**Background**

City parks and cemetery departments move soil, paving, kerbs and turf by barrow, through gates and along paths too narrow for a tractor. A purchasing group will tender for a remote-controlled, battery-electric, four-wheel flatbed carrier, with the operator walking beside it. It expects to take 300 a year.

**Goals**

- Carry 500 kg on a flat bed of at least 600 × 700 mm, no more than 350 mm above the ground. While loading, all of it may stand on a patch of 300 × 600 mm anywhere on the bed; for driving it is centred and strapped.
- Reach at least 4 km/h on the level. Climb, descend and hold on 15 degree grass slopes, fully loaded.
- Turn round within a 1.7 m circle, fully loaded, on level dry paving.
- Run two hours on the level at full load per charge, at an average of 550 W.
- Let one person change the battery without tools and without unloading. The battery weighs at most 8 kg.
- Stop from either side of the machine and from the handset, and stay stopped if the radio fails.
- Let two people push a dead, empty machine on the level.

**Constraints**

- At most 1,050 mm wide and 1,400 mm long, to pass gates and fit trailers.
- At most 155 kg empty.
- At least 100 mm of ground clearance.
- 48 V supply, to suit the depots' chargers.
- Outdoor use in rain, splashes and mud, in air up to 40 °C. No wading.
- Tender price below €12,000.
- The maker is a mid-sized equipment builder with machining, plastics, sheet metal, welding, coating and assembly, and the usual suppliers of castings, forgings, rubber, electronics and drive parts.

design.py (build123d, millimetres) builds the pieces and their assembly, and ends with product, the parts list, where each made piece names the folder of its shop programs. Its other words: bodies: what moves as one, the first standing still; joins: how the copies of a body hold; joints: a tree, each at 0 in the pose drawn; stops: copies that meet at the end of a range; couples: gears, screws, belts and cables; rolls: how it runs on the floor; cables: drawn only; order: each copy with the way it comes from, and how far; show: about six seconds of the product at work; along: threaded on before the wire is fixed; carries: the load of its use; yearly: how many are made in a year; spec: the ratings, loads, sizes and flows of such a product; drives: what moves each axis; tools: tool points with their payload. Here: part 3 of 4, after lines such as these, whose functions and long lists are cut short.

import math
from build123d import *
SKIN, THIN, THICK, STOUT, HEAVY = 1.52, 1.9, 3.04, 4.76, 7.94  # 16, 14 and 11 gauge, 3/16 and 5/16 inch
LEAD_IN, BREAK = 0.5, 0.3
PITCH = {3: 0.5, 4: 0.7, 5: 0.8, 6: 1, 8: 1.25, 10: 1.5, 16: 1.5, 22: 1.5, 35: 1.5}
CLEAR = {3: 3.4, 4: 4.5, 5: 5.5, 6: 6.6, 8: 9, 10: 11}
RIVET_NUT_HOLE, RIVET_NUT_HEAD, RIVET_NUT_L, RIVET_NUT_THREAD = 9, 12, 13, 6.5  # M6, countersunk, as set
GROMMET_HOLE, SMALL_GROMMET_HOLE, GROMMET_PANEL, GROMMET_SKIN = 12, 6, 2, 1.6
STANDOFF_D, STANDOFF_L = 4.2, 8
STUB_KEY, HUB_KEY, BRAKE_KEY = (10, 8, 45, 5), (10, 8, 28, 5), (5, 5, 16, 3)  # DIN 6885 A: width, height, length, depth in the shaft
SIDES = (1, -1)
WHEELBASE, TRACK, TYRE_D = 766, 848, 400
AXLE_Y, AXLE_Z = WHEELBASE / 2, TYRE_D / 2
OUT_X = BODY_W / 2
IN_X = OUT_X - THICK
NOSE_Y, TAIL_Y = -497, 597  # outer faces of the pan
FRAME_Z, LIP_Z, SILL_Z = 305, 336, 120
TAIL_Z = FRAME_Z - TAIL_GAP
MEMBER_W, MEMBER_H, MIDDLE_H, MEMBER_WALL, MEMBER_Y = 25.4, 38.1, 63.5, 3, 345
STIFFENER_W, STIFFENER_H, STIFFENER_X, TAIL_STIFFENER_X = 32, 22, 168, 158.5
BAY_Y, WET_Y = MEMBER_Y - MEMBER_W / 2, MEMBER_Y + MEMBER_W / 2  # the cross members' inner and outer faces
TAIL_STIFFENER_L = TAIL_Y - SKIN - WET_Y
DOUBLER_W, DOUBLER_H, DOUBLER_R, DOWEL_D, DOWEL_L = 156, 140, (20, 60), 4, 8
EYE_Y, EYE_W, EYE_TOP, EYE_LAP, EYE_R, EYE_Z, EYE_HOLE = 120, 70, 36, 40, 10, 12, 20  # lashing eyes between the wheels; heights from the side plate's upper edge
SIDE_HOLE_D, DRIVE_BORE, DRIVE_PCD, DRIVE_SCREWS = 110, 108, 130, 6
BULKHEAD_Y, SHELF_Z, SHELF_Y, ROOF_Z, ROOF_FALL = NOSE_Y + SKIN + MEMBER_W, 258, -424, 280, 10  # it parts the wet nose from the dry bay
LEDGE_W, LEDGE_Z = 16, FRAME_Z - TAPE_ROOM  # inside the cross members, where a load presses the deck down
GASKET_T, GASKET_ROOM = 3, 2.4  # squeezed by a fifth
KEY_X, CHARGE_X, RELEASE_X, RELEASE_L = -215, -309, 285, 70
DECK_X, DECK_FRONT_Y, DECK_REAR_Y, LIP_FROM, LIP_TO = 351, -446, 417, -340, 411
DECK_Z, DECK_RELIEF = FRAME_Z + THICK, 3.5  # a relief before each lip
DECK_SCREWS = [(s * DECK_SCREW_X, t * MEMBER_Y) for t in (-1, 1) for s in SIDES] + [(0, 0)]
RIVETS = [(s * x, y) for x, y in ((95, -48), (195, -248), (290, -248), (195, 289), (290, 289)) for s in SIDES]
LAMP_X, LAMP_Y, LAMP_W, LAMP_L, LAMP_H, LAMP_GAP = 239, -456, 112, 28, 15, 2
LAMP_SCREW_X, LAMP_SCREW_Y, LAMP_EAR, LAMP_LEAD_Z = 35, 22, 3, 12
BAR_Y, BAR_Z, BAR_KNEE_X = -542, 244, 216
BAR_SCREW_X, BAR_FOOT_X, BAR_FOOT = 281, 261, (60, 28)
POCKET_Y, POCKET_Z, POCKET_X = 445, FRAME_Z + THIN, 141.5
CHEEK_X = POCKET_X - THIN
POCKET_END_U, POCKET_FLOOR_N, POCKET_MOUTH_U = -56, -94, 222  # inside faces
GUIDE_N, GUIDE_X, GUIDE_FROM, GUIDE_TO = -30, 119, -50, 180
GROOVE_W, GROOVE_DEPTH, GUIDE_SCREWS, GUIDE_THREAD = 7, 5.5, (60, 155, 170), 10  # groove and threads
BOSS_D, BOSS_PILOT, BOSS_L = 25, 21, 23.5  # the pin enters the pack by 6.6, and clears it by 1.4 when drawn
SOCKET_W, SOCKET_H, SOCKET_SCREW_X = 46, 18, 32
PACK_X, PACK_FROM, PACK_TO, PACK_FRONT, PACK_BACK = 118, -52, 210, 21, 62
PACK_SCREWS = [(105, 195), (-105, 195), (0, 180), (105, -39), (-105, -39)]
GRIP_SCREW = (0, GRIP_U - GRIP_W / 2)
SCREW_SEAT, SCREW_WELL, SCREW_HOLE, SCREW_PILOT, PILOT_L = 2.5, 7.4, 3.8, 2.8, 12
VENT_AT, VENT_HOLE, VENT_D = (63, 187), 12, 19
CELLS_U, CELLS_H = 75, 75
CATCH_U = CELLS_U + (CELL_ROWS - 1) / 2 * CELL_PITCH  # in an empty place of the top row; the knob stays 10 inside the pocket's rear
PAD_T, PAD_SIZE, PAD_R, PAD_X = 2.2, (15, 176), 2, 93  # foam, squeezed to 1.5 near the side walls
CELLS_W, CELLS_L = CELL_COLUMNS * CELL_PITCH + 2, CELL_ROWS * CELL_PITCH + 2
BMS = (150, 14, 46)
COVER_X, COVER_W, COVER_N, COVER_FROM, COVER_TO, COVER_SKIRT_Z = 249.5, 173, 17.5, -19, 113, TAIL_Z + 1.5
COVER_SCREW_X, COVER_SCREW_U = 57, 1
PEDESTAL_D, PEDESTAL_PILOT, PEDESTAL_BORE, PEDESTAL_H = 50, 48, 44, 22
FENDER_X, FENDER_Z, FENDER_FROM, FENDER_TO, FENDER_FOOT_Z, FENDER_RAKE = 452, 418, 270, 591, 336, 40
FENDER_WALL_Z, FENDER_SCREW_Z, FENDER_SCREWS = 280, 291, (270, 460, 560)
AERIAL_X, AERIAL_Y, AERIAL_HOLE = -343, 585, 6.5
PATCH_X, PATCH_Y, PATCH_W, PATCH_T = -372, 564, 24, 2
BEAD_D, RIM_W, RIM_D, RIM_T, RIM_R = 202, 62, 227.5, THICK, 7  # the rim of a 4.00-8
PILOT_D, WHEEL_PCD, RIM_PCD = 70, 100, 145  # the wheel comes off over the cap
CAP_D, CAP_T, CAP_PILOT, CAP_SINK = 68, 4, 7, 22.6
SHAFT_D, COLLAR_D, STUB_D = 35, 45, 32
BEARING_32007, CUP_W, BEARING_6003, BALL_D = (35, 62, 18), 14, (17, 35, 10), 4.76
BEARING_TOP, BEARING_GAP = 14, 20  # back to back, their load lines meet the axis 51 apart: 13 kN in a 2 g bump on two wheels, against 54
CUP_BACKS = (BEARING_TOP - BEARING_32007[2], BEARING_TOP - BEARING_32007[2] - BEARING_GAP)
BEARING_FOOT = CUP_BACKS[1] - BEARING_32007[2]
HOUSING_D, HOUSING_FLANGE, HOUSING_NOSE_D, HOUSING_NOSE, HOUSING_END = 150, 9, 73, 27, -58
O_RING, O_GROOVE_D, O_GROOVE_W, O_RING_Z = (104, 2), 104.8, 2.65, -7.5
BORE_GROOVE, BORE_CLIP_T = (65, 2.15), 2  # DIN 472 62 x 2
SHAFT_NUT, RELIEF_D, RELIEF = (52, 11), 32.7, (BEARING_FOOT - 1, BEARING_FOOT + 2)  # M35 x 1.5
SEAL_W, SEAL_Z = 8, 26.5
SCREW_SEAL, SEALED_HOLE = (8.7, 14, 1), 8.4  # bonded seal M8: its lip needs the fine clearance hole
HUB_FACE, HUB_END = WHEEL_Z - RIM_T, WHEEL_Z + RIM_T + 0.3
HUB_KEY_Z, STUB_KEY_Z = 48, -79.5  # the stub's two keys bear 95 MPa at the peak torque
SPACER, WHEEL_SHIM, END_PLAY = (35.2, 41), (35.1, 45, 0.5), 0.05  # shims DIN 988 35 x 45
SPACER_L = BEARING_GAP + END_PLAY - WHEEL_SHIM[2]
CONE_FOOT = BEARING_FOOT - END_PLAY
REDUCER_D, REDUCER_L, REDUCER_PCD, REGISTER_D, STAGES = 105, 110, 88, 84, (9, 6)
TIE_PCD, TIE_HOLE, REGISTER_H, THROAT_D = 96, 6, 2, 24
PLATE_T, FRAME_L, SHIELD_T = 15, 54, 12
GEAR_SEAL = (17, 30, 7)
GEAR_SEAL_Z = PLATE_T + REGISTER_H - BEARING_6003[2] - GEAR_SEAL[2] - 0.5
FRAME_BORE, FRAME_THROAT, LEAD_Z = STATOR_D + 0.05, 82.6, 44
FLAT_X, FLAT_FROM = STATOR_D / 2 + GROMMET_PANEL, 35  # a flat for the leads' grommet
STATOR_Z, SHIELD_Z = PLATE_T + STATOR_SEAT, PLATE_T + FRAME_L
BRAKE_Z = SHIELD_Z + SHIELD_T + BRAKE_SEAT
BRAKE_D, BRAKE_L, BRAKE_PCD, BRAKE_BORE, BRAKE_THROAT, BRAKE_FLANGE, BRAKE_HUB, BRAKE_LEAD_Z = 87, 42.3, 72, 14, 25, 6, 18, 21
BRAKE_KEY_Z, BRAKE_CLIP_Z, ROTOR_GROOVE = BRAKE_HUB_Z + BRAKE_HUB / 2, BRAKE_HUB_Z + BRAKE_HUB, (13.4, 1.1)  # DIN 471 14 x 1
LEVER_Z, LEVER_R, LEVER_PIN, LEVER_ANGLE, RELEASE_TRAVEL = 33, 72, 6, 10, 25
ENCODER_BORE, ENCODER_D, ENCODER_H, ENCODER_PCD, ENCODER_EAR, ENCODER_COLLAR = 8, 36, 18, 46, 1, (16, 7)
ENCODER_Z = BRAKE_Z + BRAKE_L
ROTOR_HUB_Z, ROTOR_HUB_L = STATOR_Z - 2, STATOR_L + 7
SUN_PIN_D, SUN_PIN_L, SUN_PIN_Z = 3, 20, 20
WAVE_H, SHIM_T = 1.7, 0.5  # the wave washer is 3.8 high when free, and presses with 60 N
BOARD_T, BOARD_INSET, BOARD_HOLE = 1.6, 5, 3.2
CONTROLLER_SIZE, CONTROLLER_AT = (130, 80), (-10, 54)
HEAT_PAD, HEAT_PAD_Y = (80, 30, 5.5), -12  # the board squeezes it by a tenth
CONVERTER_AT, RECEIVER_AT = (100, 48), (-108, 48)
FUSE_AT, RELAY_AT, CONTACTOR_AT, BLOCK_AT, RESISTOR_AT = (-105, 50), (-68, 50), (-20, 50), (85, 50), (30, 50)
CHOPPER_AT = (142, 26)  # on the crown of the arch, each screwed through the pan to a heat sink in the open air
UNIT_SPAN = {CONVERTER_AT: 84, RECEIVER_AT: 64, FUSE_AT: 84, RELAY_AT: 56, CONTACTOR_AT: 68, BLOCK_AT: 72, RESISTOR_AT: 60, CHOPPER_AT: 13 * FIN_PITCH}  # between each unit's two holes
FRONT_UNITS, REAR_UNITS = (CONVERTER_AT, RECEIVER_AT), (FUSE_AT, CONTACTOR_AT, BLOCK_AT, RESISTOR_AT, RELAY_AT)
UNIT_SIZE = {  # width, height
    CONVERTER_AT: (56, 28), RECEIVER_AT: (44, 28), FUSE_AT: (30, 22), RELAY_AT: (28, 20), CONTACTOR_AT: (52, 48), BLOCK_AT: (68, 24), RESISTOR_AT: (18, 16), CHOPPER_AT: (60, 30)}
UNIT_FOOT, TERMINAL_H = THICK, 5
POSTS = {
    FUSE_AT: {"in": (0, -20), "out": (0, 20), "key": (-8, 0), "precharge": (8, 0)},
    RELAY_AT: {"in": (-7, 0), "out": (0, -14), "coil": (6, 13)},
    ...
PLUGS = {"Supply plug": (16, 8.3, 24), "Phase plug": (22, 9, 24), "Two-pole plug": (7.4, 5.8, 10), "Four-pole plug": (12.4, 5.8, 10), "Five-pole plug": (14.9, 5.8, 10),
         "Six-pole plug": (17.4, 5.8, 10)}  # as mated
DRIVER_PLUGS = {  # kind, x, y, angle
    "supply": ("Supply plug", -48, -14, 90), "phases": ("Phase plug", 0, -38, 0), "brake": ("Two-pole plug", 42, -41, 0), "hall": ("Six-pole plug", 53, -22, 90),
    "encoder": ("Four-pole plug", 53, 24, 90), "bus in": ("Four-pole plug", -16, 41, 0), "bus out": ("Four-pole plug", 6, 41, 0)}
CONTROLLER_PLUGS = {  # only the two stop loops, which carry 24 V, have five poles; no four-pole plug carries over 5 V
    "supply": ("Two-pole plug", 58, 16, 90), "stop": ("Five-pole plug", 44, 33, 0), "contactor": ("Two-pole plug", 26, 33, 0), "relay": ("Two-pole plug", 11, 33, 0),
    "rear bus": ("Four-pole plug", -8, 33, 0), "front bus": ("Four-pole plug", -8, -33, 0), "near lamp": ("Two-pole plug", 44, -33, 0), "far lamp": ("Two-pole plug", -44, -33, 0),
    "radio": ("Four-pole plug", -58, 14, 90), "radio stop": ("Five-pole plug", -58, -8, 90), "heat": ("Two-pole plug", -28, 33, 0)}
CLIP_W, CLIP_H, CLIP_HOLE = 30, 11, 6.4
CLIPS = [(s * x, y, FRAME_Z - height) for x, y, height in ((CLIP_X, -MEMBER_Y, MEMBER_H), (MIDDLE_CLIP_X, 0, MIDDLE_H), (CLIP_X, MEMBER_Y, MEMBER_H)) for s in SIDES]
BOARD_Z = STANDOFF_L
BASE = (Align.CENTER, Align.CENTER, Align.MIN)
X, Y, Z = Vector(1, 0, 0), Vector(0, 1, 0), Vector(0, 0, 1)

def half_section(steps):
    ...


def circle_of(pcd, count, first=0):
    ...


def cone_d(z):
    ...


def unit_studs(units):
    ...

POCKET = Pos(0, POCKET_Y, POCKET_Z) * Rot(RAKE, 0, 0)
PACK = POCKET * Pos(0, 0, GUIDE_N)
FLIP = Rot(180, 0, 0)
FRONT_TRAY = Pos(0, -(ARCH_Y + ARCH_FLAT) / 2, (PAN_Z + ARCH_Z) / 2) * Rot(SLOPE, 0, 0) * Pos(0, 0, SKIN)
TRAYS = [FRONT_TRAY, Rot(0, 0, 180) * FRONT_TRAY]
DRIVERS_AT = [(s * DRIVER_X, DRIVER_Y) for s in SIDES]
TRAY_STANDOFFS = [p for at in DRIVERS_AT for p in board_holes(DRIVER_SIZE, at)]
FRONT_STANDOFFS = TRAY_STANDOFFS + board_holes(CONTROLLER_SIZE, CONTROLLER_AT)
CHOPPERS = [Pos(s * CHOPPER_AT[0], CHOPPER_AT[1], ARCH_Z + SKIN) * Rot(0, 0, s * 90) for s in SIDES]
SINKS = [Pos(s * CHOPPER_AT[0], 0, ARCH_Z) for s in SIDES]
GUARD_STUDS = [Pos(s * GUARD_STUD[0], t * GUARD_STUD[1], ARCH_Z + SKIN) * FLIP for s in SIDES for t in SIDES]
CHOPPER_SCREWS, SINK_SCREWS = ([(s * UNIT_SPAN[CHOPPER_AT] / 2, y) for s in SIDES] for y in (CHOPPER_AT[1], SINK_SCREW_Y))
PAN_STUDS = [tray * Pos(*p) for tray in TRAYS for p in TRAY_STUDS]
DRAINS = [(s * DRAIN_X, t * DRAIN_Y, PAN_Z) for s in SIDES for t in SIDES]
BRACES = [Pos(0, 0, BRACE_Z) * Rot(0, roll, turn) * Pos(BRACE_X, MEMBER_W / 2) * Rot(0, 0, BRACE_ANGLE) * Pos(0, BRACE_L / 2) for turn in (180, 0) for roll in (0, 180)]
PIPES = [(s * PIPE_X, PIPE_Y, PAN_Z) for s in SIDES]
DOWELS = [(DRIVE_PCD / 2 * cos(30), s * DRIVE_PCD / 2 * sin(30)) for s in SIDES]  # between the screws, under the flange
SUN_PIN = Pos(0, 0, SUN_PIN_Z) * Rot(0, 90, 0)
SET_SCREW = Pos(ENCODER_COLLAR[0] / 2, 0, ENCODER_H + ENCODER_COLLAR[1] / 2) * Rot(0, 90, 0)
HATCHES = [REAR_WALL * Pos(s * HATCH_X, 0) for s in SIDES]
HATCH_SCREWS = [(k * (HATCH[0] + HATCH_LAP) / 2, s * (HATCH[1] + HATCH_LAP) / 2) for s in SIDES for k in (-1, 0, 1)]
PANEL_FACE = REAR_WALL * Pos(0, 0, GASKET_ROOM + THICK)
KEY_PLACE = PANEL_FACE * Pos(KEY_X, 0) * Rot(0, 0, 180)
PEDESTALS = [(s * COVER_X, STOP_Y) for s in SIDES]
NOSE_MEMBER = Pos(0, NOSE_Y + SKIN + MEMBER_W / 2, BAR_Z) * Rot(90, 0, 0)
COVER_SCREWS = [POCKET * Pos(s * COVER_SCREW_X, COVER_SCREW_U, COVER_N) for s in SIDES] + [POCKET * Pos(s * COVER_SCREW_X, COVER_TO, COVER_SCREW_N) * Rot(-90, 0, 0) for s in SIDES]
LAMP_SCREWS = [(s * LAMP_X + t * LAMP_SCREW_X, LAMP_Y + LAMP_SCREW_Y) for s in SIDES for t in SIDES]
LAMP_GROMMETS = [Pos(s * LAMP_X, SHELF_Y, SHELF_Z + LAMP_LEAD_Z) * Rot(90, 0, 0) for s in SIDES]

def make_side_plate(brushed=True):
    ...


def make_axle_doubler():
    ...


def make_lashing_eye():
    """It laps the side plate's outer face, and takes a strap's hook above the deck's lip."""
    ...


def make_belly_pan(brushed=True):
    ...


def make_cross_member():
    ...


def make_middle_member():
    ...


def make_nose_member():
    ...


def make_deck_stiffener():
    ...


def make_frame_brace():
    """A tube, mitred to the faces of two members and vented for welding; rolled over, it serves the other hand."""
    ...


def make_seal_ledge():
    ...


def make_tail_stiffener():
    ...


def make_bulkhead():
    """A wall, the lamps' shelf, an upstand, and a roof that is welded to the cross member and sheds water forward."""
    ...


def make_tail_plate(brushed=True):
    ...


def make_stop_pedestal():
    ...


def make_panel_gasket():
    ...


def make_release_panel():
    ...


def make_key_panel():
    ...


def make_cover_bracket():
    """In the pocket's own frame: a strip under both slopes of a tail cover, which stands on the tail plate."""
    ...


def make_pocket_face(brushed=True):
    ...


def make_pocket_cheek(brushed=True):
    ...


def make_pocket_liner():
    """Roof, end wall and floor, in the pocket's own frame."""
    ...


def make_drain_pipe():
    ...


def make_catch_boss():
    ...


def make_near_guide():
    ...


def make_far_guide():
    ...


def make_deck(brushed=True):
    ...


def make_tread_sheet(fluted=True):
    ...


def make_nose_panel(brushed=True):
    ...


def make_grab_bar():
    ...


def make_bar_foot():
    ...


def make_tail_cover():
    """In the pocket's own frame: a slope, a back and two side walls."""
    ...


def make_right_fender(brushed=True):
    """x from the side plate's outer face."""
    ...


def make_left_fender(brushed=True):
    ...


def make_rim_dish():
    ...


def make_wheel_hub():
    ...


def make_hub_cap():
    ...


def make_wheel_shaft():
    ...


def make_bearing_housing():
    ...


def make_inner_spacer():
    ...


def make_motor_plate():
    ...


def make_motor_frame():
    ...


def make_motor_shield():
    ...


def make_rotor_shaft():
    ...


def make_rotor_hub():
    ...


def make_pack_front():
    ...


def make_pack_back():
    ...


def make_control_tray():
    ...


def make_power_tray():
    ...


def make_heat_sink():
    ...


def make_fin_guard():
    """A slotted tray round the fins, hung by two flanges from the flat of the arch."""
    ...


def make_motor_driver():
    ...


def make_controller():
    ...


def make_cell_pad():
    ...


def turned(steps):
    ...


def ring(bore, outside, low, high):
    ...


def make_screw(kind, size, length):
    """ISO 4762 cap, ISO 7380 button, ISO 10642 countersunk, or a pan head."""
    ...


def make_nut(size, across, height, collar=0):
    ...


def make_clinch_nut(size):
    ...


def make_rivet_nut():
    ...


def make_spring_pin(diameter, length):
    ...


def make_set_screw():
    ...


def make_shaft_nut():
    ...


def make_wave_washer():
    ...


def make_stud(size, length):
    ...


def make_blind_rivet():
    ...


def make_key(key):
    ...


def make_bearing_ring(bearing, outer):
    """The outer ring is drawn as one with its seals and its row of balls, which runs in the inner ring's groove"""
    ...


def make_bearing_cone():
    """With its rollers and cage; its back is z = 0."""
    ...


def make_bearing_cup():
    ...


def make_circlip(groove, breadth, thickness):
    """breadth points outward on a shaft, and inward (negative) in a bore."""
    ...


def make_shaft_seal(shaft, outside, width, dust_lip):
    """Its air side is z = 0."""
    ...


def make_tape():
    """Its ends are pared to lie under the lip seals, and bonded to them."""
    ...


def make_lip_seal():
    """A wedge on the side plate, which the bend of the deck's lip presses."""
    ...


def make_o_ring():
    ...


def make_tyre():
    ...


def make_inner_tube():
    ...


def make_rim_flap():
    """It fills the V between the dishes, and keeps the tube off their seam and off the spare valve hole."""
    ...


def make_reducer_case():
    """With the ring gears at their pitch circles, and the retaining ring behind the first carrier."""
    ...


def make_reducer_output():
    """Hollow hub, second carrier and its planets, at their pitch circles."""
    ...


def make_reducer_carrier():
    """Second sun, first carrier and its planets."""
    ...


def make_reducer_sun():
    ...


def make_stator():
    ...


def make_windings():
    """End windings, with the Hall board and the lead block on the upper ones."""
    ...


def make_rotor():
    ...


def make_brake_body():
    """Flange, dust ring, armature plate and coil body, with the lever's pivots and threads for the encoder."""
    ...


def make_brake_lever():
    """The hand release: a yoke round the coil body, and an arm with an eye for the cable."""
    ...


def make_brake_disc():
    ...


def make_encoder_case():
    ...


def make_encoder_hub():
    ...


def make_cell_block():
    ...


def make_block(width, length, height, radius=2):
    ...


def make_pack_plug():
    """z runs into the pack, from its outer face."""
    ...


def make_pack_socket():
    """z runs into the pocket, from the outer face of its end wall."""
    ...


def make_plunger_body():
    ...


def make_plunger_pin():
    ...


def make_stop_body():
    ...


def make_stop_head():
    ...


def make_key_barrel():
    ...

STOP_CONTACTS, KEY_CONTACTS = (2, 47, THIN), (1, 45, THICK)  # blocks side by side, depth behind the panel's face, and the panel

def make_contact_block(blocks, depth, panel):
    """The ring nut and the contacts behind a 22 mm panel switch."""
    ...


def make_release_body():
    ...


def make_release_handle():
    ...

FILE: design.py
def make_charge_socket():
    with BuildPart() as socket:
        revolve(half_section([(0, -7.5), (16, -7.5), (16, -2.5), (19, -2.5), (19, 0), (16, 0), (16, 11.5), (13.2, 11.5), (13.2, 0), (0, 0)]), Axis.Z)
        with Locations((0, 0, -12)), PolarLocations(3.8, 3):
            Cylinder(1, 20, align=BASE)  # solder cups and pins
    return socket.part


def make_lamp():
    with BuildPart() as lamp:
        add(make_block(LAMP_W, LAMP_L, LAMP_H))
        with Locations((0, LAMP_SCREW_Y - 4)):
            add(make_block(2 * LAMP_SCREW_X + 14, 20, LAMP_EAR))
        with Locations(*[(s * LAMP_SCREW_X, LAMP_SCREW_Y) for s in SIDES]):
            Hole(CLEAR[4] / 2)
    return lamp.part


def make_stub_aerial():
    with BuildPart() as aerial:
        revolve(half_section([(0, -10), (6, -10), (6, 0), (10, 0), (10, 8), (7, 10), (7, 66), (12, 72), (13, 80), (13, 102, 3), (0, 102)]), Axis.Z)
        with Locations((0, 4, 82)):
            Sphere(8)  # swivel
        with Locations(Pos(0, 2, 98) * Rot(32, 0, 0)):
            add(turned([(0, 0), (9, 0), (8, 27, 2), (0, 27)]))
    return aerial.part


def make_grommet(hole, bore, lip, panel=GROMMET_PANEL):
    under, outside = -panel, hole + 2 * lip
    return turned([(bore, under - lip), (outside, under - lip, 0.4 * lip), (outside, under), (hole, under), (hole, 0), (outside, 0), (outside, lip, 0.4 * lip), (bore, lip)])


def make_drain_valve():
    """A grommet that a slit skin closes on its outer side."""
    with BuildPart() as valve:
        add(make_grommet(GROMMET_HOLE, 8, 1.5, GROMMET_SKIN))
        with Locations((0, 0, 1)):
            Cylinder(GROMMET_HOLE / 2, 0.5, align=BASE)
            Box(6, 0.1, 1, mode=Mode.SUBTRACT)
    return valve.part


def make_cable_clip():
    stem = CLIP_HOLE - 0.2
    with BuildPart() as clip:
        revolve(half_section([(0, 0), (stem, 0), (stem, MEMBER_WALL + 0.1), (stem + 1, MEMBER_WALL + 0.1), (stem - 2, 8), (0, 8)]), Axis.Z)
        Box(2.4, 2 * stem, 8, align=BASE, mode=Mode.SUBTRACT)  # the barbed stem is split
        with BuildSketch(Plane.XZ):
            with Locations((0, -CLIP_H / 2 - 1.5)):
                RectangleRounded(CLIP_W + 3, CLIP_H + 3, 2)
                RectangleRounded(CLIP_W, CLIP_H, 1, mode=Mode.SUBTRACT)
        extrude(amount=7, both=True)
    return clip.part


def make_plug(kind):
    """A socket on a board with its plug in it; the rib on the plug keys it."""
    length, width, height = PLUGS[kind]
    with BuildPart() as plug:
        add(make_block(length, width, 0.7 * height, width / 8))
        add(make_block(length - 1.6, width - 1.6, height, width / 12))
        with Locations((0, width / 4)):
            Box(length / 4, width / 2, height, align=BASE)
    return plug.part


def make_unit(at, round_case=False, fins=0, stud=4):
    """A cased electrical unit on a foot with two holes."""
    span, (width, height) = UNIT_SPAN[at], UNIT_SIZE[at]
    with BuildPart() as unit:
        add(make_block(width, span + 12, UNIT_FOOT, 4))
        if round_case:
            Cylinder(width / 2 - 1, height, align=BASE)
        else:
            add(make_block(width - 2, span - 16, height))
        if fins:
            with Locations((0, 0, height)), GridLocations(width / (fins + 1), 0, fins, 1):
                Box(3, span - 16, 10, mode=Mode.SUBTRACT)
        with Locations((0, span / 2), (0, -span / 2)):
            Hole(CLEAR[stud] / 2)
        for x, y in POSTS.get(at, {}).values():
            with Locations((x, y, height)):
                Cylinder(4.5, TERMINAL_H, align=BASE)
    return unit.part


# ---- Where the repeated groups stand: front near, front far, rear far, rear near
CORNERS = {"front near": (1, -1), "front far": (-1, -1), "rear far": (-1, 1), "rear near": (1, 1)}
DRIVES = [Location(Plane((s * OUT_X, t * AXLE_Y, AXLE_Z), -t * Y, s * X)) for s, t in CORNERS.values()]
WHEELS = [Location(Plane((s * TRACK / 2, t * AXLE_Y, AXLE_Z), Y, s * X)) for s, t in CORNERS.values()]
REDUCERS = [drive * Pos(0, 0, HOUSING_END) * FLIP for drive in DRIVES]
MOTORS = [reducer * Pos(0, 0, REDUCER_L) for reducer in REDUCERS]
DRIVER_BOARDS = [tray * Pos(*at, BOARD_Z) for tray in TRAYS for at in DRIVERS_AT]
CONTROLLER = FRONT_TRAY * Pos(*CONTROLLER_AT, BOARD_Z)
UNITS = {at: tray * Pos(*at, THICK) for tray, units in zip(TRAYS, (FRONT_UNITS, REAR_UNITS)) for at in units}
SOCKET = POCKET * Pos(0, POCKET_END_U - THIN, GUIDE_N) * Rot(-90, 0, 0)
PLUG = PACK * Pos(0, PACK_FROM) * Rot(-90, 0, 0)
BOSS = POCKET * Pos(0, CATCH_U, POCKET_FLOOR_N - THIN) * FLIP
CELL_BLOCK = PACK * Pos(0, CELLS_U, (PACK_FRONT - PACK_BACK) / 2)
BMS_PLACE = CELL_BLOCK * Pos(0, -(CELLS_L + BMS[1]) / 2, -BMS[2] / 2 - 4)
GUIDES = [POCKET * Pos(s * CHEEK_X, 0, GUIDE_N) * Rot(0, -s * 90, 0) for s in SIDES]
STOPS = [Pos(*at, TAIL_Z + PEDESTAL_H) * Rot(0, 0, s * 90) for at, s in zip(PEDESTALS, SIDES)]
CHARGE, RELEASE = (PANEL_FACE * Pos(x, 0) for x in (CHARGE_X, RELEASE_X))
LEVERS = [motor * Pos(0, 0, BRAKE_Z + LEVER_Z) for motor in MOTORS]
LAMPS = [Pos(s * LAMP_X, LAMP_Y, SHELF_Z) for s in SIDES]
AERIAL, PATCH = Pos(AERIAL_X, AERIAL_Y, TAIL_Z), Pos(PATCH_X, PATCH_Y, FENDER_Z)


def plugs_of(kind):
    """(board, place) of each plug of one kind."""
    boards = [(f"Motor driver-{k + 1}", frame, DRIVER_PLUGS) for k, frame in enumerate(DRIVER_BOARDS)] + [("Controller-1", CONTROLLER, CONTROLLER_PLUGS)]
    return [(board, frame * Pos(x, y, BOARD_T) * Rot(0, 0, angle)) for board, frame, table in boards for name, x, y, angle in table.values() if name == kind]


def plug_copies(kind):
    return copies(make_plug(kind), [place for _, place in plugs_of(kind)])


def key_place(key, diameter, z):
    return Location(Plane((0, diameter / 2 - key[3], z), Z, Y))


def copies(shape, frames, places=((0, 0, 0),)):
    """One copy at each place in each frame."""
    return [frame * (place if isinstance(place, Location) else Pos(*place)) * shape for frame in frames for place in places]


def at_z(z, points=((0, 0),), turn=Location()):
    return [Pos(x, y, z) * turn for x, y in points]


if __name__ == "__main__":
    WORLD = [Location()]
    m8, m4, m3, rivet_nut = make_screw("button", 8, 16), make_screw("button", 4, 8), make_screw("pan", 3, 6), make_rivet_nut()
    m5, m5_nut, tape, outer_bearing = make_screw("button", 5, 12), make_clinch_nut(5), make_tape(), at_z(BEARING_TOP, turn=FLIP)
    ledges = [Pos(0, t * (BAY_Y - LEDGE_W / 2), LEDGE_Z) for t in (-1, 1)]
    motor_bearings = at_z(PLATE_T + REGISTER_H - BEARING_6003[2]) + at_z(SHIELD_Z - REGISTER_H)
    standoffs = [FRONT_TRAY * Pos(*p) for p in FRONT_STANDOFFS] + [TRAYS[1] * Pos(*p) for p in TRAY_STANDOFFS]
    studs = [tray * Pos(*p) for tray, units in zip(TRAYS, (FRONT_UNITS, REAR_UNITS)) for p in unit_studs(units)]
    covers = [Pos(s * COVER_X, 0) for s in SIDES]
    fender_screws = [Pos(s * OUT_X, y, FENDER_SCREW_Z) * Rot(0, s * 90, 0) for s in SIDES for y in FENDER_SCREWS]
    bar_nuts = at_z(MEMBER_W / 2, [(s * BAR_SCREW_X, 0) for s in SIDES])
    behind_bearing = SHIELD_Z - REGISTER_H + BEARING_6003[2]
    assembly = Compound(children=[
        Location() * make_belly_pan(),  # Belly pan-1

        *copies(make_side_plate(), WORLD, [(IN_X, 0, 0), (-OUT_X, 0, 0)]),  # Side plate
        *copies(make_axle_doubler(), DRIVES, at_z(-THICK)),  # Axle doubler
        *copies(make_spring_pin(DOWEL_D, DOWEL_L), DRIVES, at_z(-DOWEL_L - BREAK, DOWELS)),  # Doubler pin
        *copies(make_lashing_eye(), WORLD, [(x, t * EYE_Y, LIP_Z) for x in (OUT_X, -OUT_X - STOUT) for t in SIDES]),  # Lashing eye
        *copies(make_cross_member(), [Location(), Rot(0, 0, 180)], [(0, -MEMBER_Y, FRAME_Z - MEMBER_H / 2)]),  # Cross member
        Pos(0, 0, FRAME_Z - MIDDLE_H / 2) * make_middle_member(),  # Middle member-1
        *copies(make_deck_stiffener(), WORLD, [Pos(s * STIFFENER_X, t * MEMBER_Y / 2, FRAME_Z) * Rot(0, 0, 90 - t * 90) for t in (-1, 1) for s in SIDES]),  # Deck stiffener
        *copies(make_frame_brace(), BRACES),  # Frame brace
        *copies(make_seal_ledge(), ledges),  # Seal ledge
        *copies(make_tail_stiffener(), WORLD, [(s * TAIL_STIFFENER_X, WET_Y + TAIL_STIFFENER_L / 2, TAIL_Z - THIN) for s in SIDES]),  # Tail stiffener
        NOSE_MEMBER * make_nose_member(),  # Nose member-1
        Location() * make_bulkhead(),  # Bulkhead-1
        Location() * make_tail_plate(),  # Tail plate-1
        *copies(make_stop_pedestal(), WORLD, at_z(TAIL_Z, PEDESTALS)),  # Stop pedestal
        *copies(make_cover_bracket(), covers, [POCKET * Pos(s * COVER_SCREW_X, 0) for s in SIDES]),  # Cover bracket
        Location() * make_pocket_face(),  # Pocket face-1
        *copies(make_pocket_cheek(), WORLD, [(CHEEK_X, 0, 0), (-POCKET_X, 0, 0)]),  # Pocket cheek
        POCKET * make_pocket_liner(),  # Pocket liner-1
        BOSS * make_catch_boss(),  # Catch boss-1
        *copies(make_drain_pipe(), WORLD, PIPES),  # Drain pipe
        *copies(make_drain_valve(), WORLD, [Pos(*drain) * FLIP for drain in DRAINS]),  # Drain valve
        GUIDES[0] * make_near_guide(),  # Near guide-1
        GUIDES[1] * make_far_guide(),  # Far guide-1
        *copies(make_screw("button", 4, 10), GUIDES, at_z(-THIN, [(0, u) for u in GUIDE_SCREWS], FLIP)),  # Guide screw
        BOSS * Pos(0, 0, BOSS_L) * make_plunger_body(),  # Catch body-1
        BOSS * Pos(0, 0, BOSS_L) * make_plunger_pin(),  # Catch pin-1
        SOCKET * make_pack_socket(),  # Pack socket-1
        *copies(m4, [SOCKET], [(s * SOCKET_SCREW_X, 0, THIN) for s in SIDES]),  # Socket screw
        ledges[0] * tape,  # Nose seal-1
        ledges[1] * tape,  # Tail seal-1
        *copies(make_lip_seal(), WORLD, [Pos(s * IN_X, (LIP_FROM + LIP_TO) / 2, FRAME_Z) * Rot(0, 0, 90 - s * 90) for s in SIDES]),  # Lip seal
        Location() * make_deck(),  # Deck-1
        Pos(0, 0, DECK_Z) * make_tread_sheet(),  # Tread sheet-1
        *copies(make_blind_rivet(), WORLD, at_z(DECK_Z + THIN, RIVETS)),  # Rivet
        *copies(rivet_nut, WORLD, at_z(FRAME_Z, DECK_SCREWS)),  # Deck nut
        *copies(make_screw("button", 6, 16), WORLD, at_z(DECK_Z, DECK_SCREWS)),  # Deck screw
        Location() * make_nose_panel(),  # Nose panel-1
        Pos(0, BAR_Y, BAR_Z) * make_grab_bar(),  # Grab bar-1
        *copies(make_bar_foot(), WORLD, [Location(Plane((s * BAR_FOOT_X, NOSE_Y, BAR_Z), s * X, -Y)) for s in SIDES]),  # Bar foot
        *copies(rivet_nut, [NOSE_MEMBER], bar_nuts),  # Bar nut
        *copies(make_screw("button", 6, 20), [NOSE_MEMBER * Pos(0, 0, SKIN + STOUT)], bar_nuts),  # Bar screw
        *copies(make_lamp(), LAMPS),  # Marker lamp
        *copies(m4, WORLD, at_z(SHELF_Z + LAMP_EAR, LAMP_SCREWS)),  # Lamp screw
        *copies(make_clinch_nut(4), WORLD, at_z(SHELF_Z - SKIN, LAMP_SCREWS, FLIP)),  # Lamp nut
        *copies(make_grommet(SMALL_GROMMET_HOLE, 3.2, 1.5, GROMMET_SKIN), LAMP_GROMMETS),  # Lamp grommet
        *copies(make_tail_cover(), covers, [POCKET]),  # Tail cover
        *copies(make_screw("button", 5, 8), covers, COVER_SCREWS),  # Cover screw
        *copies(m5_nut, covers, [screw * Pos(0, 0, -2 * THIN) * FLIP for screw in COVER_SCREWS]),  # Cover nut
        Pos(OUT_X, 0) * make_right_fender(),  # Near fender-1
        Pos(-OUT_X, 0) * make_left_fender(),  # Far fender-1
        *copies(make_screw("button", 6, 12), fender_screws, at_z(THICK)),  # Fender screw
        *copies(make_clinch_nut(6), fender_screws, at_z(-THICK, turn=FLIP)),  # Fender nut
        *copies(make_tyre(), WHEELS),  # Tyre
        *copies(make_inner_tube(), WHEELS),  # Inner tube
        *copies(make_rim_flap(), WHEELS),  # Rim flap
        *copies(make_rim_dish(), WHEELS, [Location(), Rot(0, 180, 0)]),  # Rim dish
        *copies(m8, WHEELS, at_z(RIM_T, circle_of(RIM_PCD, 4, 45))),  # Rim screw
        *copies(make_nut(8, 13, 6.8, 9.2), WHEELS, at_z(-RIM_T, circle_of(RIM_PCD, 4, 45), FLIP)),  # Rim nut
        *copies(m8, WHEELS, at_z(RIM_T, circle_of(WHEEL_PCD, 4))),  # Wheel screw
        *copies(make_wheel_hub(), DRIVES, [Rot(0, 0, 90)]),  # Wheel hub
        *copies(make_hub_cap(), DRIVES, at_z(HUB_END)),  # Hub cap
        *copies(make_screw("sunk", 10, 30), DRIVES, at_z(HUB_END + CAP_T - 0.1)),  # Cap screw
        *copies(make_wheel_shaft(), DRIVES),  # Wheel shaft
        *copies(make_key(HUB_KEY), DRIVES, [key_place(HUB_KEY, cone_d(HUB_KEY_Z), HUB_KEY_Z)]),  # Hub key
        *copies(make_key(STUB_KEY), DRIVES, [Rot(0, 0, turn) * key_place(STUB_KEY, STUB_D, STUB_KEY_Z) for turn in (0, 180)]),  # Shaft key
        *copies(make_bearing_housing(), DRIVES),  # Bearing housing
        *copies(make_bearing_cone(), DRIVES, outer_bearing + at_z(CONE_FOOT)),  # Wheel bearing inner
        *copies(make_bearing_cup(), DRIVES, outer_bearing + at_z(BEARING_FOOT)),  # Wheel bearing outer
        *copies(make_inner_spacer(), DRIVES, at_z(CUP_BACKS[0] - SPACER_L)),  # Inner spacer
        *copies(ring(*WHEEL_SHIM[:2], 0, WHEEL_SHIM[2]), DRIVES, at_z(CUP_BACKS[1] - END_PLAY)),  # Bearing shim
        *copies(make_shaft_nut(), DRIVES, at_z(CONE_FOOT, turn=FLIP)),  # Shaft nut
        *copies(make_circlip(BORE_GROOVE[0], -5.5, BORE_CLIP_T), DRIVES, at_z(CUP_BACKS[0] - BORE_CLIP_T) + at_z(CUP_BACKS[1])),  # Bore circlip
        *copies(make_shaft_seal(COLLAR_D, BEARING_32007[1], SEAL_W, True), DRIVES, [Pos(0, 0, SEAL_Z) * FLIP]),  # Shaft seal
        *copies(make_o_ring(), DRIVES, at_z(O_RING_Z)),  # Housing O-ring
        *copies(make_screw("cap", 8, 20), DRIVES, at_z(HOUSING_FLANGE, circle_of(DRIVE_PCD, DRIVE_SCREWS))),  # Flange screw
        *copies(ring(*SCREW_SEAL[:2], 0, SCREW_SEAL[2]), DRIVES, at_z(HOUSING_FLANGE, circle_of(REDUCER_PCD, 4, 45))),  # Screw seal
        *copies(make_screw("cap", 8, 80), DRIVES, at_z(HOUSING_FLANGE + SCREW_SEAL[2], circle_of(REDUCER_PCD, 4, 45))),  # Reducer screw
        *copies(make_reducer_case(), REDUCERS),  # Reducer case
        *copies(make_reducer_output(), REDUCERS),  # Reducer output
        *copies(make_reducer_carrier(), REDUCERS),  # Reducer carrier
        *copies(make_reducer_sun(), MOTORS),  # Reducer sun
        *copies(make_spring_pin(SUN_PIN_D, SUN_PIN_L), MOTORS, [SUN_PIN * Pos(0, 0, -SUN_PIN_L / 2)]),  # Sun pin
        *copies(make_motor_plate(), MOTORS),  # Motor plate
        *copies(make_shaft_seal(*GEAR_SEAL, False), MOTORS, at_z(GEAR_SEAL_Z + GEAR_SEAL[2], turn=FLIP)),  # Gear seal
        *copies(make_motor_frame(), MOTORS, at_z(PLATE_T)),  # Motor frame
        *copies(make_motor_shield(), MOTORS, at_z(SHIELD_Z)),  # Motor shield
        *copies(make_screw("cap", 5, 90), MOTORS, at_z(SHIELD_Z + SHIELD_T, circle_of(TIE_PCD, 4, 45))),  # Tie screw
        *copies(make_stator(), MOTORS, at_z(STATOR_Z)),  # Motor stator
        *copies(make_windings(), MOTORS, at_z(STATOR_Z)),  # Motor windings
        *copies(make_rotor(), MOTORS, at_z(STATOR_Z)),  # Motor rotor
        *copies(make_rotor_hub(), MOTORS, at_z(ROTOR_HUB_Z)),  # Rotor hub
        *copies(make_rotor_shaft(), MOTORS),  # Rotor shaft
        *copies(make_bearing_ring(BEARING_6003, False), MOTORS, motor_bearings),  # Motor bearing inner
        *copies(make_bearing_ring(BEARING_6003, True), MOTORS, motor_bearings),  # Motor bearing outer
        *copies(make_wave_washer(), MOTORS, at_z(behind_bearing)),  # Wave washer
        *copies(ring(25, 34.9, 0, SHIM_T), MOTORS, at_z(behind_bearing + WAVE_H)),  # Shim
        *copies(make_grommet(GROMMET_HOLE, 8, 2), MOTORS, [Pos(FLAT_X, 0, PLATE_T + LEAD_Z) * Rot(0, 90, 0)]),  # Motor grommet
        *copies(make_key(BRAKE_KEY), MOTORS, [key_place(BRAKE_KEY, BRAKE_BORE, BRAKE_KEY_Z)]),  # Brake key
        *copies(make_brake_body(), MOTORS, at_z(BRAKE_Z)),  # Brake body
        *copies(make_brake_disc(), MOTORS, at_z(BRAKE_Z)),  # Brake disc
        *copies(make_brake_lever(), LEVERS),  # Brake lever
        *copies(make_circlip(ROTOR_GROOVE[0], 2.1, 1), MOTORS, at_z(BRAKE_CLIP_Z)),  # Brake circlip
        *copies(make_screw("cap", 4, 55), MOTORS, at_z(ENCODER_Z, circle_of(BRAKE_PCD, 3, 60))),  # Brake screw
        *copies(make_encoder_case(), MOTORS, at_z(ENCODER_Z)),  # Encoder case
        *copies(make_encoder_hub(), MOTORS, at_z(ENCODER_Z)),  # Encoder hub
        *copies(make_set_screw(), MOTORS, [Pos(0, 0, ENCODER_Z) * SET_SCREW]),  # Encoder set screw
        *copies(m3, MOTORS, at_z(ENCODER_Z + ENCODER_EAR, circle_of(ENCODER_PCD, 2, 90))),  # Encoder screw
        PACK * make_pack_front(),  # Pack front-1
        PACK * Rot(0, 180, 0) * make_pack_back(),  # Pack back-1
        PACK * Rot(0, 180, 0) * Pos(*VENT_AT, PACK_BACK) * turned([(0, 0), (VENT_D, 0), (VENT_D, 0.4), (0, 0.4)]),  # Pack vent-1
        *copies(make_screw("pan", 3.5, 13), [PACK], at_z(SCREW_SEAT, [*PACK_SCREWS, GRIP_SCREW])),  # Pack screw
        CELL_BLOCK * make_cell_block(),  # Cell block-1
        *copies(make_cell_pad(), [CELL_BLOCK], [turn * Pos(s * PAD_X, 0, CELLS_H / 2) for turn in (Location(), FLIP) for s in SIDES]),  # Cell pad
        BMS_PLACE * make_block(*BMS),  # Cell manager-1
        PLUG * make_pack_plug(),  # Pack plug-1
        FRONT_TRAY * make_control_tray(),  # Control tray-1
        TRAYS[1] * make_power_tray(),  # Power tray-1
        *copies(make_stud(5, 12), PAN_STUDS, at_z(-SKIN)),  # Tray stud
        *copies(make_nut(5, 8, 4.7, 6.2), PAN_STUDS, at_z(THICK)),  # Tray nut
        *copies(ring(3, STANDOFF_D, 0, STANDOFF_L), standoffs),  # Standoff
        *copies(m3, standoffs, at_z(BOARD_Z + BOARD_T)),  # Board screw
        *copies(make_motor_driver(), DRIVER_BOARDS),  # Motor driver
        *copies(make_block(*HEAT_PAD), DRIVER_BOARDS, [(0, HEAT_PAD_Y, THICK - BOARD_Z)]),  # Heat pad
        CONTROLLER * make_controller(),  # Controller-1
        *plug_copies("Supply plug"),  # Supply plug
        *plug_copies("Phase plug"),  # Phase plug
        *plug_copies("Two-pole plug"),  # Two-pole plug
        *plug_copies("Four-pole plug"),  # Four-pole plug
        *plug_copies("Five-pole plug"),  # Five-pole plug
        *plug_copies("Six-pole plug"),  # Six-pole plug
        *copies(make_stud(4, 12), studs),  # Unit stud
        *copies(make_nut(4, 7, 3.2, 5), studs, at_z(THICK + UNIT_FOOT)),  # Unit nut
        UNITS[CONVERTER_AT] * make_unit(CONVERTER_AT, fins=6),  # Converter-1
        UNITS[RECEIVER_AT] * make_unit(RECEIVER_AT),  # Radio receiver-1
        UNITS[FUSE_AT] * make_unit(FUSE_AT),  # Main fuse-1
        UNITS[CONTACTOR_AT] * make_unit(CONTACTOR_AT, round_case=True),  # Contactor-1
        UNITS[BLOCK_AT] * make_unit(BLOCK_AT),  # Distribution block-1
        UNITS[RESISTOR_AT] * make_unit(RESISTOR_AT),  # Precharge resistor-1
        UNITS[RELAY_AT] * make_unit(RELAY_AT),  # Precharge relay-1
        *copies(make_unit(CHOPPER_AT, stud=5), CHOPPERS),  # Braking chopper
        *copies(make_heat_sink(), SINKS),  # Heat sink
        Location() * make_fin_guard(),  # Fin guard-1
        *copies(make_stud(5, 12), GUARD_STUDS),  # Guard stud
        *copies(make_nut(5, 8, 4.7, 6.2), GUARD_STUDS, at_z(SKIN + THIN)),  # Guard nut
        *copies(m5, SINKS, at_z(SKIN, SINK_SCREWS) + at_z(SKIN + UNIT_FOOT, CHOPPER_SCREWS)),  # Sink screw
        *copies(m5_nut, HATCHES, at_z(-SKIN, HATCH_SCREWS, FLIP)),  # Panel nut
        *copies(make_panel_gasket(), HATCHES),  # Panel gasket
        HATCHES[0] * Pos(0, 0, GASKET_ROOM) * make_release_panel(),  # Release panel-1
        HATCHES[1] * Pos(0, 0, GASKET_ROOM) * make_key_panel(),  # Key panel-1
        *copies(m5, HATCHES, at_z(GASKET_ROOM + THICK, HATCH_SCREWS)),  # Panel screw
        RELEASE * make_release_body(),  # Release body-1
        RELEASE * make_release_handle(),  # Release handle-1
        RELEASE * Pos(0, 0, -THICK) * FLIP * make_nut(22, 27, 5),  # Release nut-1
        *copies(make_stop_body(), STOPS),  # Stop button body
        *copies(make_stop_head(), STOPS),  # Stop button head
        *copies(make_contact_block(*STOP_CONTACTS), STOPS),  # Stop contacts
        KEY_PLACE * make_key_barrel(),  # Key switch-1
        KEY_PLACE * make_contact_block(*KEY_CONTACTS),  # Key contacts-1
        CHARGE * Pos(0, 0, -THICK) * make_charge_socket(),  # Charge socket-1
        CHARGE * make_nut(16, 18, 2),  # Charge nut-1
        AERIAL * make_stub_aerial(),  # Stub aerial-1
        AERIAL * Pos(0, 0, -THIN) * FLIP * make_nut(6, 8, 2.5),  # Aerial nut-1
        PATCH * make_block(PATCH_W, PATCH_W, PATCH_T),  # Patch aerial-1
        Pos(AERIAL_X, PATCH_Y, TAIL_Z) * make_grommet(SMALL_GROMMET_HOLE, 3.2, 1.5),  # Tail grommet-1
        *copies(make_cable_clip(), WORLD, CLIPS),  # Cable clip
    ])


# ---- The product
def made(name, material, finish, **more):
    return {name: {"folder": name.lower().replace(" ", "_"), "material": material, "finish": finish, **more}}


def bought(what, material, finish, grams, **more):
    return {"bought": what, "material": material, "finish": finish, "grams": grams, **more}


def thread(size, start, end, male=False, pitch=None):
    return {"male": male, "d": size, "pitch": pitch or PITCH[size], "from": list(start), "to": list(end)}


def some(name, first, count):
    return [f"{name}-{first + k}" for k in range(count)]


def spot(frame, x=0, y=0, z=0):
    return (frame * Pos(x, y, z)).position


def way(frame, x=0, y=0, z=0):
    return spot(frame, x, y, z) - spot(frame)


def put(names, direction=None, travel=60):
    step = {"put": [names] if isinstance(names, str) else names}
    return step if direction is None else {**step, "from": list(direction), "travel": travel}


def lead(name, *moves):
    """A step for something that takes several straight moves, given from its place outward."""
    return {"put": [name], "path": list(moves)}


def group(name, steps):
    return {"group": name, "steps": steps}


STEEL, STRONG_STEEL, ALLOY_SHEET, ALLOY_BAR = "mild steel S235", "structural steel S355", "aluminium 5052-H32", "aluminium 6061-T6"
SILVER, BLUE, BLACK = "#d4d5d7 paint", "#2f5590 paint", "#2a2a2a paint"
REDUCER = "planetary reducer 105 mm, two stages, 54:1, wide output stage, hollow output 32 with two keyways, 200 N m, 400 N m peak"
# The motor is ordered with half the stock winding's turns: that one takes 10.5 A and gives 1600 rpm.
MOTOR = "frameless brushless motor 85 x 23, bore 51, 2.4 N m, Hall sensors and thermistor, fast winding: 48 V, 21 A, 3200 rpm"
BRAKE = "spring-applied brake 4 N m, 24 V, bore 14, 87 x 42.3, flange, with dust ring, hand release lever and encoder threads"
ENCODER = "sealed hollow-shaft encoder 36 mm with its own bearings and a spring tether, bore 8, 1024 lines, 5 V"
TYRE = "pneumatic tyre 4.00-8 with inner tube and rim flap, block tread, 8 ply, 400 x 100, 400 kg at 4 bar"
WHEEL_BEARING = "taper roller bearing 32007, 35 x 62 x 18, C0 54 kN"
PLUNGER = "index plunger M16x1.5, pin 8, travel 8, no rest position"
RELEASE_CONTROL = "sealed twist-lock pull control for a 22.3 hole, two Bowden cables, 25 mm stroke, with an NC interlock switch"
STOP_BUTTON = "emergency stop button for a 22.3 hole, IP65, 40 mm head, twist release, with ring nut and 2 NC contact blocks"
KEY_SWITCH = "key switch for a notched 22.3 hole, 2 positions, maintained, with ring nut and a 1 NO contact block, 10 A"
CHARGE_SOCKET = "GX aviation connector, 16 mm panel socket, 3 pins, 125 V, 7 A"
STUB_AERIAL = "swivel stub aerial 2.4 GHz with bulkhead stud"

pieces = {
    **made("Belly pan", STEEL, SILVER), **made("Side plate", STRONG_STEEL, SILVER), **made("Axle doubler", STEEL, SILVER),
    **made("Cross member", STRONG_STEEL, SILVER), **made("Middle member", STRONG_STEEL, SILVER), **made("Deck stiffener", STEEL, SILVER), **made("Bulkhead", STEEL, SILVER),
    **made("Nose member", STEEL, SILVER), **made("Tail stiffener", STEEL, SILVER), **made("Tail plate", STEEL, SILVER), **made("Pocket face", STEEL, SILVER),
    **made("Pocket cheek", STEEL, SILVER), **made("Pocket liner", STEEL, SILVER), **made("Catch boss", STEEL, SILVER),
    **made("Cover bracket", STEEL, SILVER), **made("Drain pipe", STEEL, SILVER),
    **made("Near guide", "acetal (POM)", "black plastic"), **made("Far guide", "acetal (POM)", "black plastic"),
    **made("Deck", ALLOY_SHEET, BLUE), **made("Tread sheet", ALLOY_SHEET, "#f0f0f0 anodised aluminium"),
    **made("Nose panel", STEEL, SILVER), **made("Grab bar", STEEL, BLACK), **made("Bar foot", STRONG_STEEL, BLACK),
    **made("Tail cover", ALLOY_SHEET, BLUE), **made("Near fender", ALLOY_SHEET, SILVER), **made("Far fender", ALLOY_SHEET, SILVER),
    **made("Rim dish", STRONG_STEEL, BLUE), **made("Wheel hub", "steel C45", "zinc steel"), **made("Hub cap", "free-cutting steel 11SMnPb30", "chrome"),
    **made("Wheel shaft", "alloy steel 42CrMo4", "zinc steel"), **made("Bearing housing", ALLOY_BAR, "aluminium"),
    **made("Inner spacer", STEEL, "steel"),
    **made("Motor plate", ALLOY_BAR, "aluminium"), **made("Motor frame", ALLOY_BAR, "aluminium"), **made("Motor shield", ALLOY_BAR, "aluminium"),
    **made("Rotor shaft", "steel C45", "steel"), **made("Rotor hub", ALLOY_BAR, "aluminium"),
    **made("Pack front", "PC-ABS V0", "#34508a plastic"), **made("Pack back", "PC-ABS V0", "#34508a plastic"), **made("Cell pad", "foam", "black foam"),
    **made("Control tray", ALLOY_SHEET, "aluminium"), **made("Power tray", ALLOY_SHEET, "aluminium"),
    **made("Motor driver", "FR4", "green"), **made("Controller", "FR4", "green"),
    **made("Seal ledge", STEEL, SILVER), **made("Stop pedestal", STEEL, SILVER), **made("Heat sink", "aluminium 6063-T6", "black anodised aluminium"),
    **made("Release panel", ALLOY_SHEET, SILVER), **made("Key panel", ALLOY_SHEET, SILVER), **made("Panel gasket", "rubber EPDM", "black rubber"),
    **made("Frame brace", STEEL, SILVER), **made("Lashing eye", STRONG_STEEL, SILVER), **made("Fin guard", ALLOY_SHEET, SILVER),
    "Tyre": bought(TYRE, "rubber", "#3c3c3c rubber", 2300),
    "Inner tube": bought(TYRE, "butyl rubber", "black rubber", 330, flexible=True),
    "Rim flap": bought(TYRE, "rubber", "black rubber", 135),
    "Wheel bearing inner": bought(WHEEL_BEARING, "bearing steel 100Cr6", "steel", 150),  # the rollers and their cage are drawn as one with the cone
    "Wheel bearing outer": bought(WHEEL_BEARING, "bearing steel 100Cr6", "steel", 75),
    "Motor bearing inner": {"bought": "BEARING 6003"}, "Motor bearing outer": {"bought": "BEARING 6003"},
    "Shaft key": bought("parallel key DIN6885 A 10 x 8 x 45, steel C45", "steel C45", "bright steel", 27),
    "Hub key": bought("parallel key DIN6885 A 10 x 8 x 28, steel C45", "steel C45", "bright steel", 16),
    "Brake key": bought("parallel key DIN6885 A 5 x 5 x 16, steel C45", "steel C45", "bright steel", 3),
    "Shaft nut": bought("self-locking slotted bearing nut M35 x 1.5, 52 x 11", "zinc steel", "zinc steel", 80, threads=[thread(SHAFT_D, (0, 0, 0), (0, 0, SHAFT_NUT[1]))]),
    "Brake circlip": bought("shaft circlip DIN 471 14 x 1, groove 13.4 x 1.1", "spring steel", "blackened spring steel", 0.65, flexible=True),
    "Bore circlip": bought("bore circlip DIN 472 62 x 2, groove 65 x 2.15", "spring steel", "blackened spring steel", 12, flexible=True),
    "Shaft seal": bought("rotary shaft seal 45 x 62 x 8, type AS, nbr", "rubber", "black rubber", 25),
    "Gear seal": bought("rotary shaft seal 17 x 30 x 7, type A, nbr", "rubber", "black rubber", 7.4),
    **{f"{place} seal": bought("self-adhesive soft closed-cell sponge strip 10 x 10, EPDM, 20 kPa at a quarter", "foam", "black foam", 9) for place in ("Nose", "Tail")},
    "Lip seal": bought("self-adhesive closed-cell sponge wedge profile 5 x 8, EPDM", "foam", "black foam", 3),
    "Drain valve": bought("rubber drain grommet with a one-way slit valve, for a 12 mm hole, 1.6 mm panel", "rubber", "black rubber", 0.8, flexible=True),
    "Pack vent": bought("self-adhesive membrane vent 19 across, on a polyester carrier, which lifts off at 0.3 bar", "polyester", "white plastic", 0.1),
    "Doubler pin": bought("slotted spring pin ISO 8752 4 x 8, heavy duty, 11.24 kN", "spring steel", "oiled spring steel", 0.48),
    "Housing O-ring": {"bought": "ORING 104x2"},
    "Screw seal": bought("bonded seal M8, 8.7 x 14 x 1, nitrile, 400 bar", "zinc steel", "zinc steel", 0.55),  # steel ring and rubber lip as one ring
    "Sun pin": bought("slotted spring pin ISO 8752 3 x 20, heavy duty, 6.32 kN", "spring steel", "oiled spring steel", 0.66, flexible=True),
    "Wave washer": bought("wave spring washer for bearing 6202, 34.6 x 29 x 0.4, 60 N", "spring steel", "bright steel", 0.88, flexible=True),  # a 6003 is 35 across too
    "Shim": bought("shim ring 25 x 35 x 0.5, steel, DIN 988", "steel", "bright steel", 1.8),
    "Bearing shim": bought("shim ring 35 x 45 x 0.5, steel, DIN 988", "steel", "bright steel", 2.5),  # a pack that is chosen for each axle, drawn as one ring
    "Reducer case": bought(REDUCER, "steel", "blackened steel", 2950, threads=[thread(8, (*p, 0), (*p, 16)) for p in circle_of(REDUCER_PCD, 4, 45)]
                           + [thread(5, (*p, REDUCER_L), (*p, REDUCER_L - 15)) for p in circle_of(TIE_PCD, 4, 45)]),
    "Reducer output": bought(REDUCER, "hardened steel", "steel", 1350),  # the planets turn on their pins, and are drawn as one with each carrier
    "Reducer carrier": bought(REDUCER, "hardened steel", "steel", 550),
    "Reducer sun": bought(REDUCER, "hardened steel", "steel", 28),
    "Motor stator": bought(MOTOR, "laminated silicon steel", "steel", 290),
    "Motor windings": bought(MOTOR, "copper, potted", "copper", 175),
    "Motor rotor": bought(MOTOR, "steel ring with neodymium magnets", "nickel", 190),
    "Brake body": bought(BRAKE, STEEL, "zinc steel", 1083,  # with its armature plate, which lifts by 0.2
                         threads=[thread(3, (*p, BRAKE_L), (*p, BRAKE_L - 8)) for p in circle_of(ENCODER_PCD, 2, 90)]),
    "Brake lever": bought(BRAKE, STEEL, "zinc steel", 55),  # its two bolts, which draw the armature plate back, are left out
    "Brake disc": bought(BRAKE, "steel hub, aluminium disc with linings", "black linings", 80),
    "Encoder case": bought(ENCODER, "aluminium", "black paint", 45),  # its tether gives 0.5 each way, and is drawn flat

    "Encoder hub": bought(ENCODER, "stainless steel", "steel", 16, threads=[thread(3, spot(SET_SCREW), spot(SET_SCREW, z=(ENCODER_BORE - ENCODER_COLLAR[0]) / 2))]),
    "Cell block": bought("lithium-ion cell block 13S5P 21700, 48 V 25 Ah, 125 A out and 30 A in, in holders", "steel cans in PC holders", "#3f8f6f plastic", 4950),
    "Cell manager": bought("battery management board 13S 100 A, with fuse, protection, balancing, thermistor and a one-way charge port", "FR4 in aluminium", "red paint", 190),
    "Pack plug": bought("blind-mate battery plug 2 + 2 poles, 60 V 100 A", "PA6", "black plastic", 25),
    "Pack socket": bought("sealed floating blind-mate battery socket 2 + 2 poles, 60 V 100 A, with flange gasket and brass thread inserts", "PA6", "black plastic", 45,  # its pins float 1.5 each way, and are drawn fast
                          threads=[thread(4, (s * SOCKET_SCREW_X, 0, 0), (s * SOCKET_SCREW_X, 0, -7)) for s in SIDES]),
    "Catch body": bought(PLUNGER, "zinc steel", "zinc steel", 35, threads=[thread(16, (0, 0, -1), (0, 0, -26), True)]),
    "Catch pin": bought(PLUNGER, "steel pin, blackened, with a pa6 knob", "black", 35),
    "Stop button body": bought(STOP_BUTTON, "PA6", "yellow plastic", 14, threads=[thread(22, (0, 0, -13), (0, 0, -0.5), True)]),
    "Stop button head": bought(STOP_BUTTON, "PA6", "red plastic", 14),
    "Stop contacts": bought(STOP_BUTTON, "PA6", "grey plastic", 32, threads=[thread(22, (0, 0, -THIN), (0, 0, -THIN - 15))]),
    "Key switch": bought(KEY_SWITCH, "zinc", "chrome", 36, threads=[thread(22, (0, 0, -16), (0, 0, -THICK), True)]),  # its lock turns by 90 degrees, and is drawn fast with the key out
    "Key contacts": bought(KEY_SWITCH, "PA6", "grey plastic", 23, threads=[thread(22, (0, 0, -THICK), (0, 0, -THICK - 15))]),
    "Release body": bought(RELEASE_CONTROL, "PA6", "black plastic", 40, threads=[thread(22, (0, 0, -14), (0, 0, -THICK), True)]),
    "Release handle": bought(RELEASE_CONTROL, "steel rod with a pa6 grip", "black plastic", 35),
    "Release nut": bought("panel nut M22 x 1.5", "brass", "nickel", 10, threads=[thread(22, (0, 0, 0), (0, 0, 5))]),
    "Charge socket": bought(CHARGE_SOCKET, "zinc", "nickel", 12, threads=[thread(16, (0, 0, 0), (0, 0, 11.5), True, 1)]),
    "Charge nut": bought("panel nut M16 x 1", "brass", "nickel", 1.3, threads=[thread(16, (0, 0, 0), (0, 0, 2), pitch=1)]),
    "Stub aerial": bought(STUB_AERIAL, "ABS", "black plastic", 18, threads=[thread(6, (0, 0, -10), (0, 0, 0), True, 0.75)]),
    "Aerial nut": bought("panel nut M6 x 0.75", "brass", "nickel", 0.55, threads=[thread(6, (0, 0, 0), (0, 0, 2.5), pitch=0.75)]),
    "Patch aerial": bought("self-adhesive patch aerial 2.4 GHz, 24 x 24", "ABS", "black plastic", 4),
    "Motor grommet": bought("rubber grommet for a 12 mm hole, 12 x 8, 2 mm panel", "rubber", "black rubber", 0.95, flexible=True),
    **{f"{place} grommet": bought(f"rubber grommet for a 6 mm hole, {panel} mm panel", "rubber", "black rubber", 0.3) for place, panel in (("Tail", GROMMET_PANEL), ("Lamp", GROMMET_SKIN))},
    "Cable clip": bought("push-mount harness clip 30 x 11, for a 6.4 hole in a 3 mm wall", "PA6", "black plastic", 3, flexible=True),  # its loop opens, and is drawn shut
    "Marker lamp": bought("sealed LED marker lamp 24 V 2 W, 112 x 28", "PC", "white plastic", 40),
    "Heat pad": bought("self-adhesive thermal gap pad 80 x 30 x 5.5, putty type, 3 W/mK", "silicone", "grey rubber", 33),
    "Converter": bought("potted DC-DC converter 48 V to 24 V, 100 W, with input fuse", "aluminium", "aluminium", 230),
    "Radio receiver": bought("industrial remote-control receiver 2.4 GHz, two aerials, SBUS, 5 V, with two monitored stop relays for its handset's mushroom button", "ABS", "black plastic", 80),
    "Main fuse": bought("bolt-down fuse 100 A 58 V in a covered holder, with two 5 A branch fuses", "PA6", "black plastic", 70),
    "Contactor": bought("sealed DC contactor 100 A, coil 24 V 5 W", "PA6", "black plastic", 210),
    "Distribution block": bought("two-pole power distribution block 125 A, with six 30 A 58 V blade fuses, covered", "PA6", "grey plastic", 160),
    "Precharge resistor": bought("aluminium-clad resistor 27 ohm 25 W", "aluminium", "gold", 20),
    "Precharge relay": bought("sealed DC relay 1 NO, 60 V 5 A, coil 24 V 1 W, with flange", "PA6", "black plastic", 30),
    "Braking chopper": bought("braking chopper for 48 V, switching at 54.4 V, with its 3.3 ohm resistor, 300 W on a heat sink and 900 W for a minute, "
                              "with an NC thermostat 110 C on leads of its own and a thermal cut-out 140 C", "aluminium", "aluminium", 420),
    "Supply plug": bought("XT60 keyed board connector with its plug, 60 A", "PA6", "yellow plastic", 7),
    "Phase plug": bought("MR60 keyed three-pole board connector with its plug, 60 A", "PA6", "yellow plastic", 10),
    **{f"{word}-pole plug": bought(f"JST XH keyed header with its plug, {poles} poles, 3 A", "PA6", "white plastic", 0.2 * poles + 0.1) for word, poles in (("Two", 2), ("Four", 4), ("Five", 5), ("Six", 6))},
    "Rivet": bought("sealed blind rivet 3.2 wide, dome head, aluminium, for a grip of 5", "aluminium", "aluminium", 0.3, set=True),
    **{f"{place} nut": bought("countersunk blind rivet nut M6, knurled, for a grip of 3, steel", "zinc steel", "zinc steel", 3.6, set=True,
                              threads=[thread(6, (0, 0, RIVET_NUT_THREAD - RIVET_NUT_L), (0, 0, -RIVET_NUT_L))]) for place in ("Deck", "Bar")},
    "Cover screw": {"bought": "ISO7380 M5x8", "finish": "blackened steel"},
    "Pack screw": {"bought": "TAPPING 3.5x13", "finish": "blackened steel"},
    **{name: {"bought": standard, "finish": "zinc steel"} for name, standard in {
        "Guide screw": "ISO7380 M4x10", "Socket screw": "ISO7380 M4x8", "Deck screw": "ISO7380 M6x16", "Bar screw": "ISO7380 M6x20", "Lamp screw": "ISO7380 M4x8",
        "Lamp nut": "CLINCH M4", "Cover nut": "CLINCH M5", "Fender screw": "ISO7380 M6x12", "Fender nut": "CLINCH M6", "Rim screw": "ISO7380 M8x16", "Rim nut": "ISO7040 M8",
        "Wheel screw": "ISO7380 M8x16", "Cap screw": "ISO10642 M10x30", "Flange screw": "ISO4762 M8x20", "Reducer screw": "ISO4762 M8x80", "Tie screw": "ISO4762 M5x90",
        "Brake screw": "ISO4762 M4x55", "Encoder screw": "ISO7045 M3x6", "Encoder set screw": "ISO4026 M3x4", "Tray stud": "STUD M5x12", "Tray nut": "ISO7040 M5", "Standoff": "STANDOFF M3x8",
        "Board screw": "ISO7045 M3x6", "Unit stud": "STUD M4x12", "Unit nut": "ISO10511 M4", "Sink screw": "ISO7380 M5x12", "Panel screw": "ISO7380 M5x12", "Panel nut": "CLINCH M5",
        "Guard stud": "STUD M5x12", "Guard nut": "ISO7040 M5"}.items()},
}

ALL_PLUGS = {f"{kind}-{k + 1}": board for kind in PLUGS for k, (board, _) in enumerate(plugs_of(kind))}

# The chassis is MIG welded, with every seam round the bay closed, and powder coated with its threads, bores and the seats of drives, choppers and heat sinks masked. Cut edges that a hand meets are tumbled, or brushed to the break that is drawn.
# The rim dishes are zinc plated, and masked from the powder where they touch each other, the hub, the screws and the nuts: no paint lies in a clamped joint.
# Every screw in a metal thread goes in with medium threadlocker, which also seals it; the loose nuts have nylon inserts. It is no join here
# The pack's tongue, bosses and plug and the deck's rivet nuts are bedded in neutral-curing (alkoxy) silicone sealant, and the motor's registers in flange sealant, which are not drawn
# Choppers and heat sinks lie on the bare pan in a film of heat-conducting sealant, which is not drawn
# Each board plug is one piece with its header; only the header is soldered, and the plug pulls off
MEMBERS = {-MEMBER_Y: "Cross member-1", 0: "Middle member-1", MEMBER_Y: "Cross member-2"}
AXLE_SIDES = ("Side plate-1", "Side plate-2", "Side plate-2", "Side plate-1")
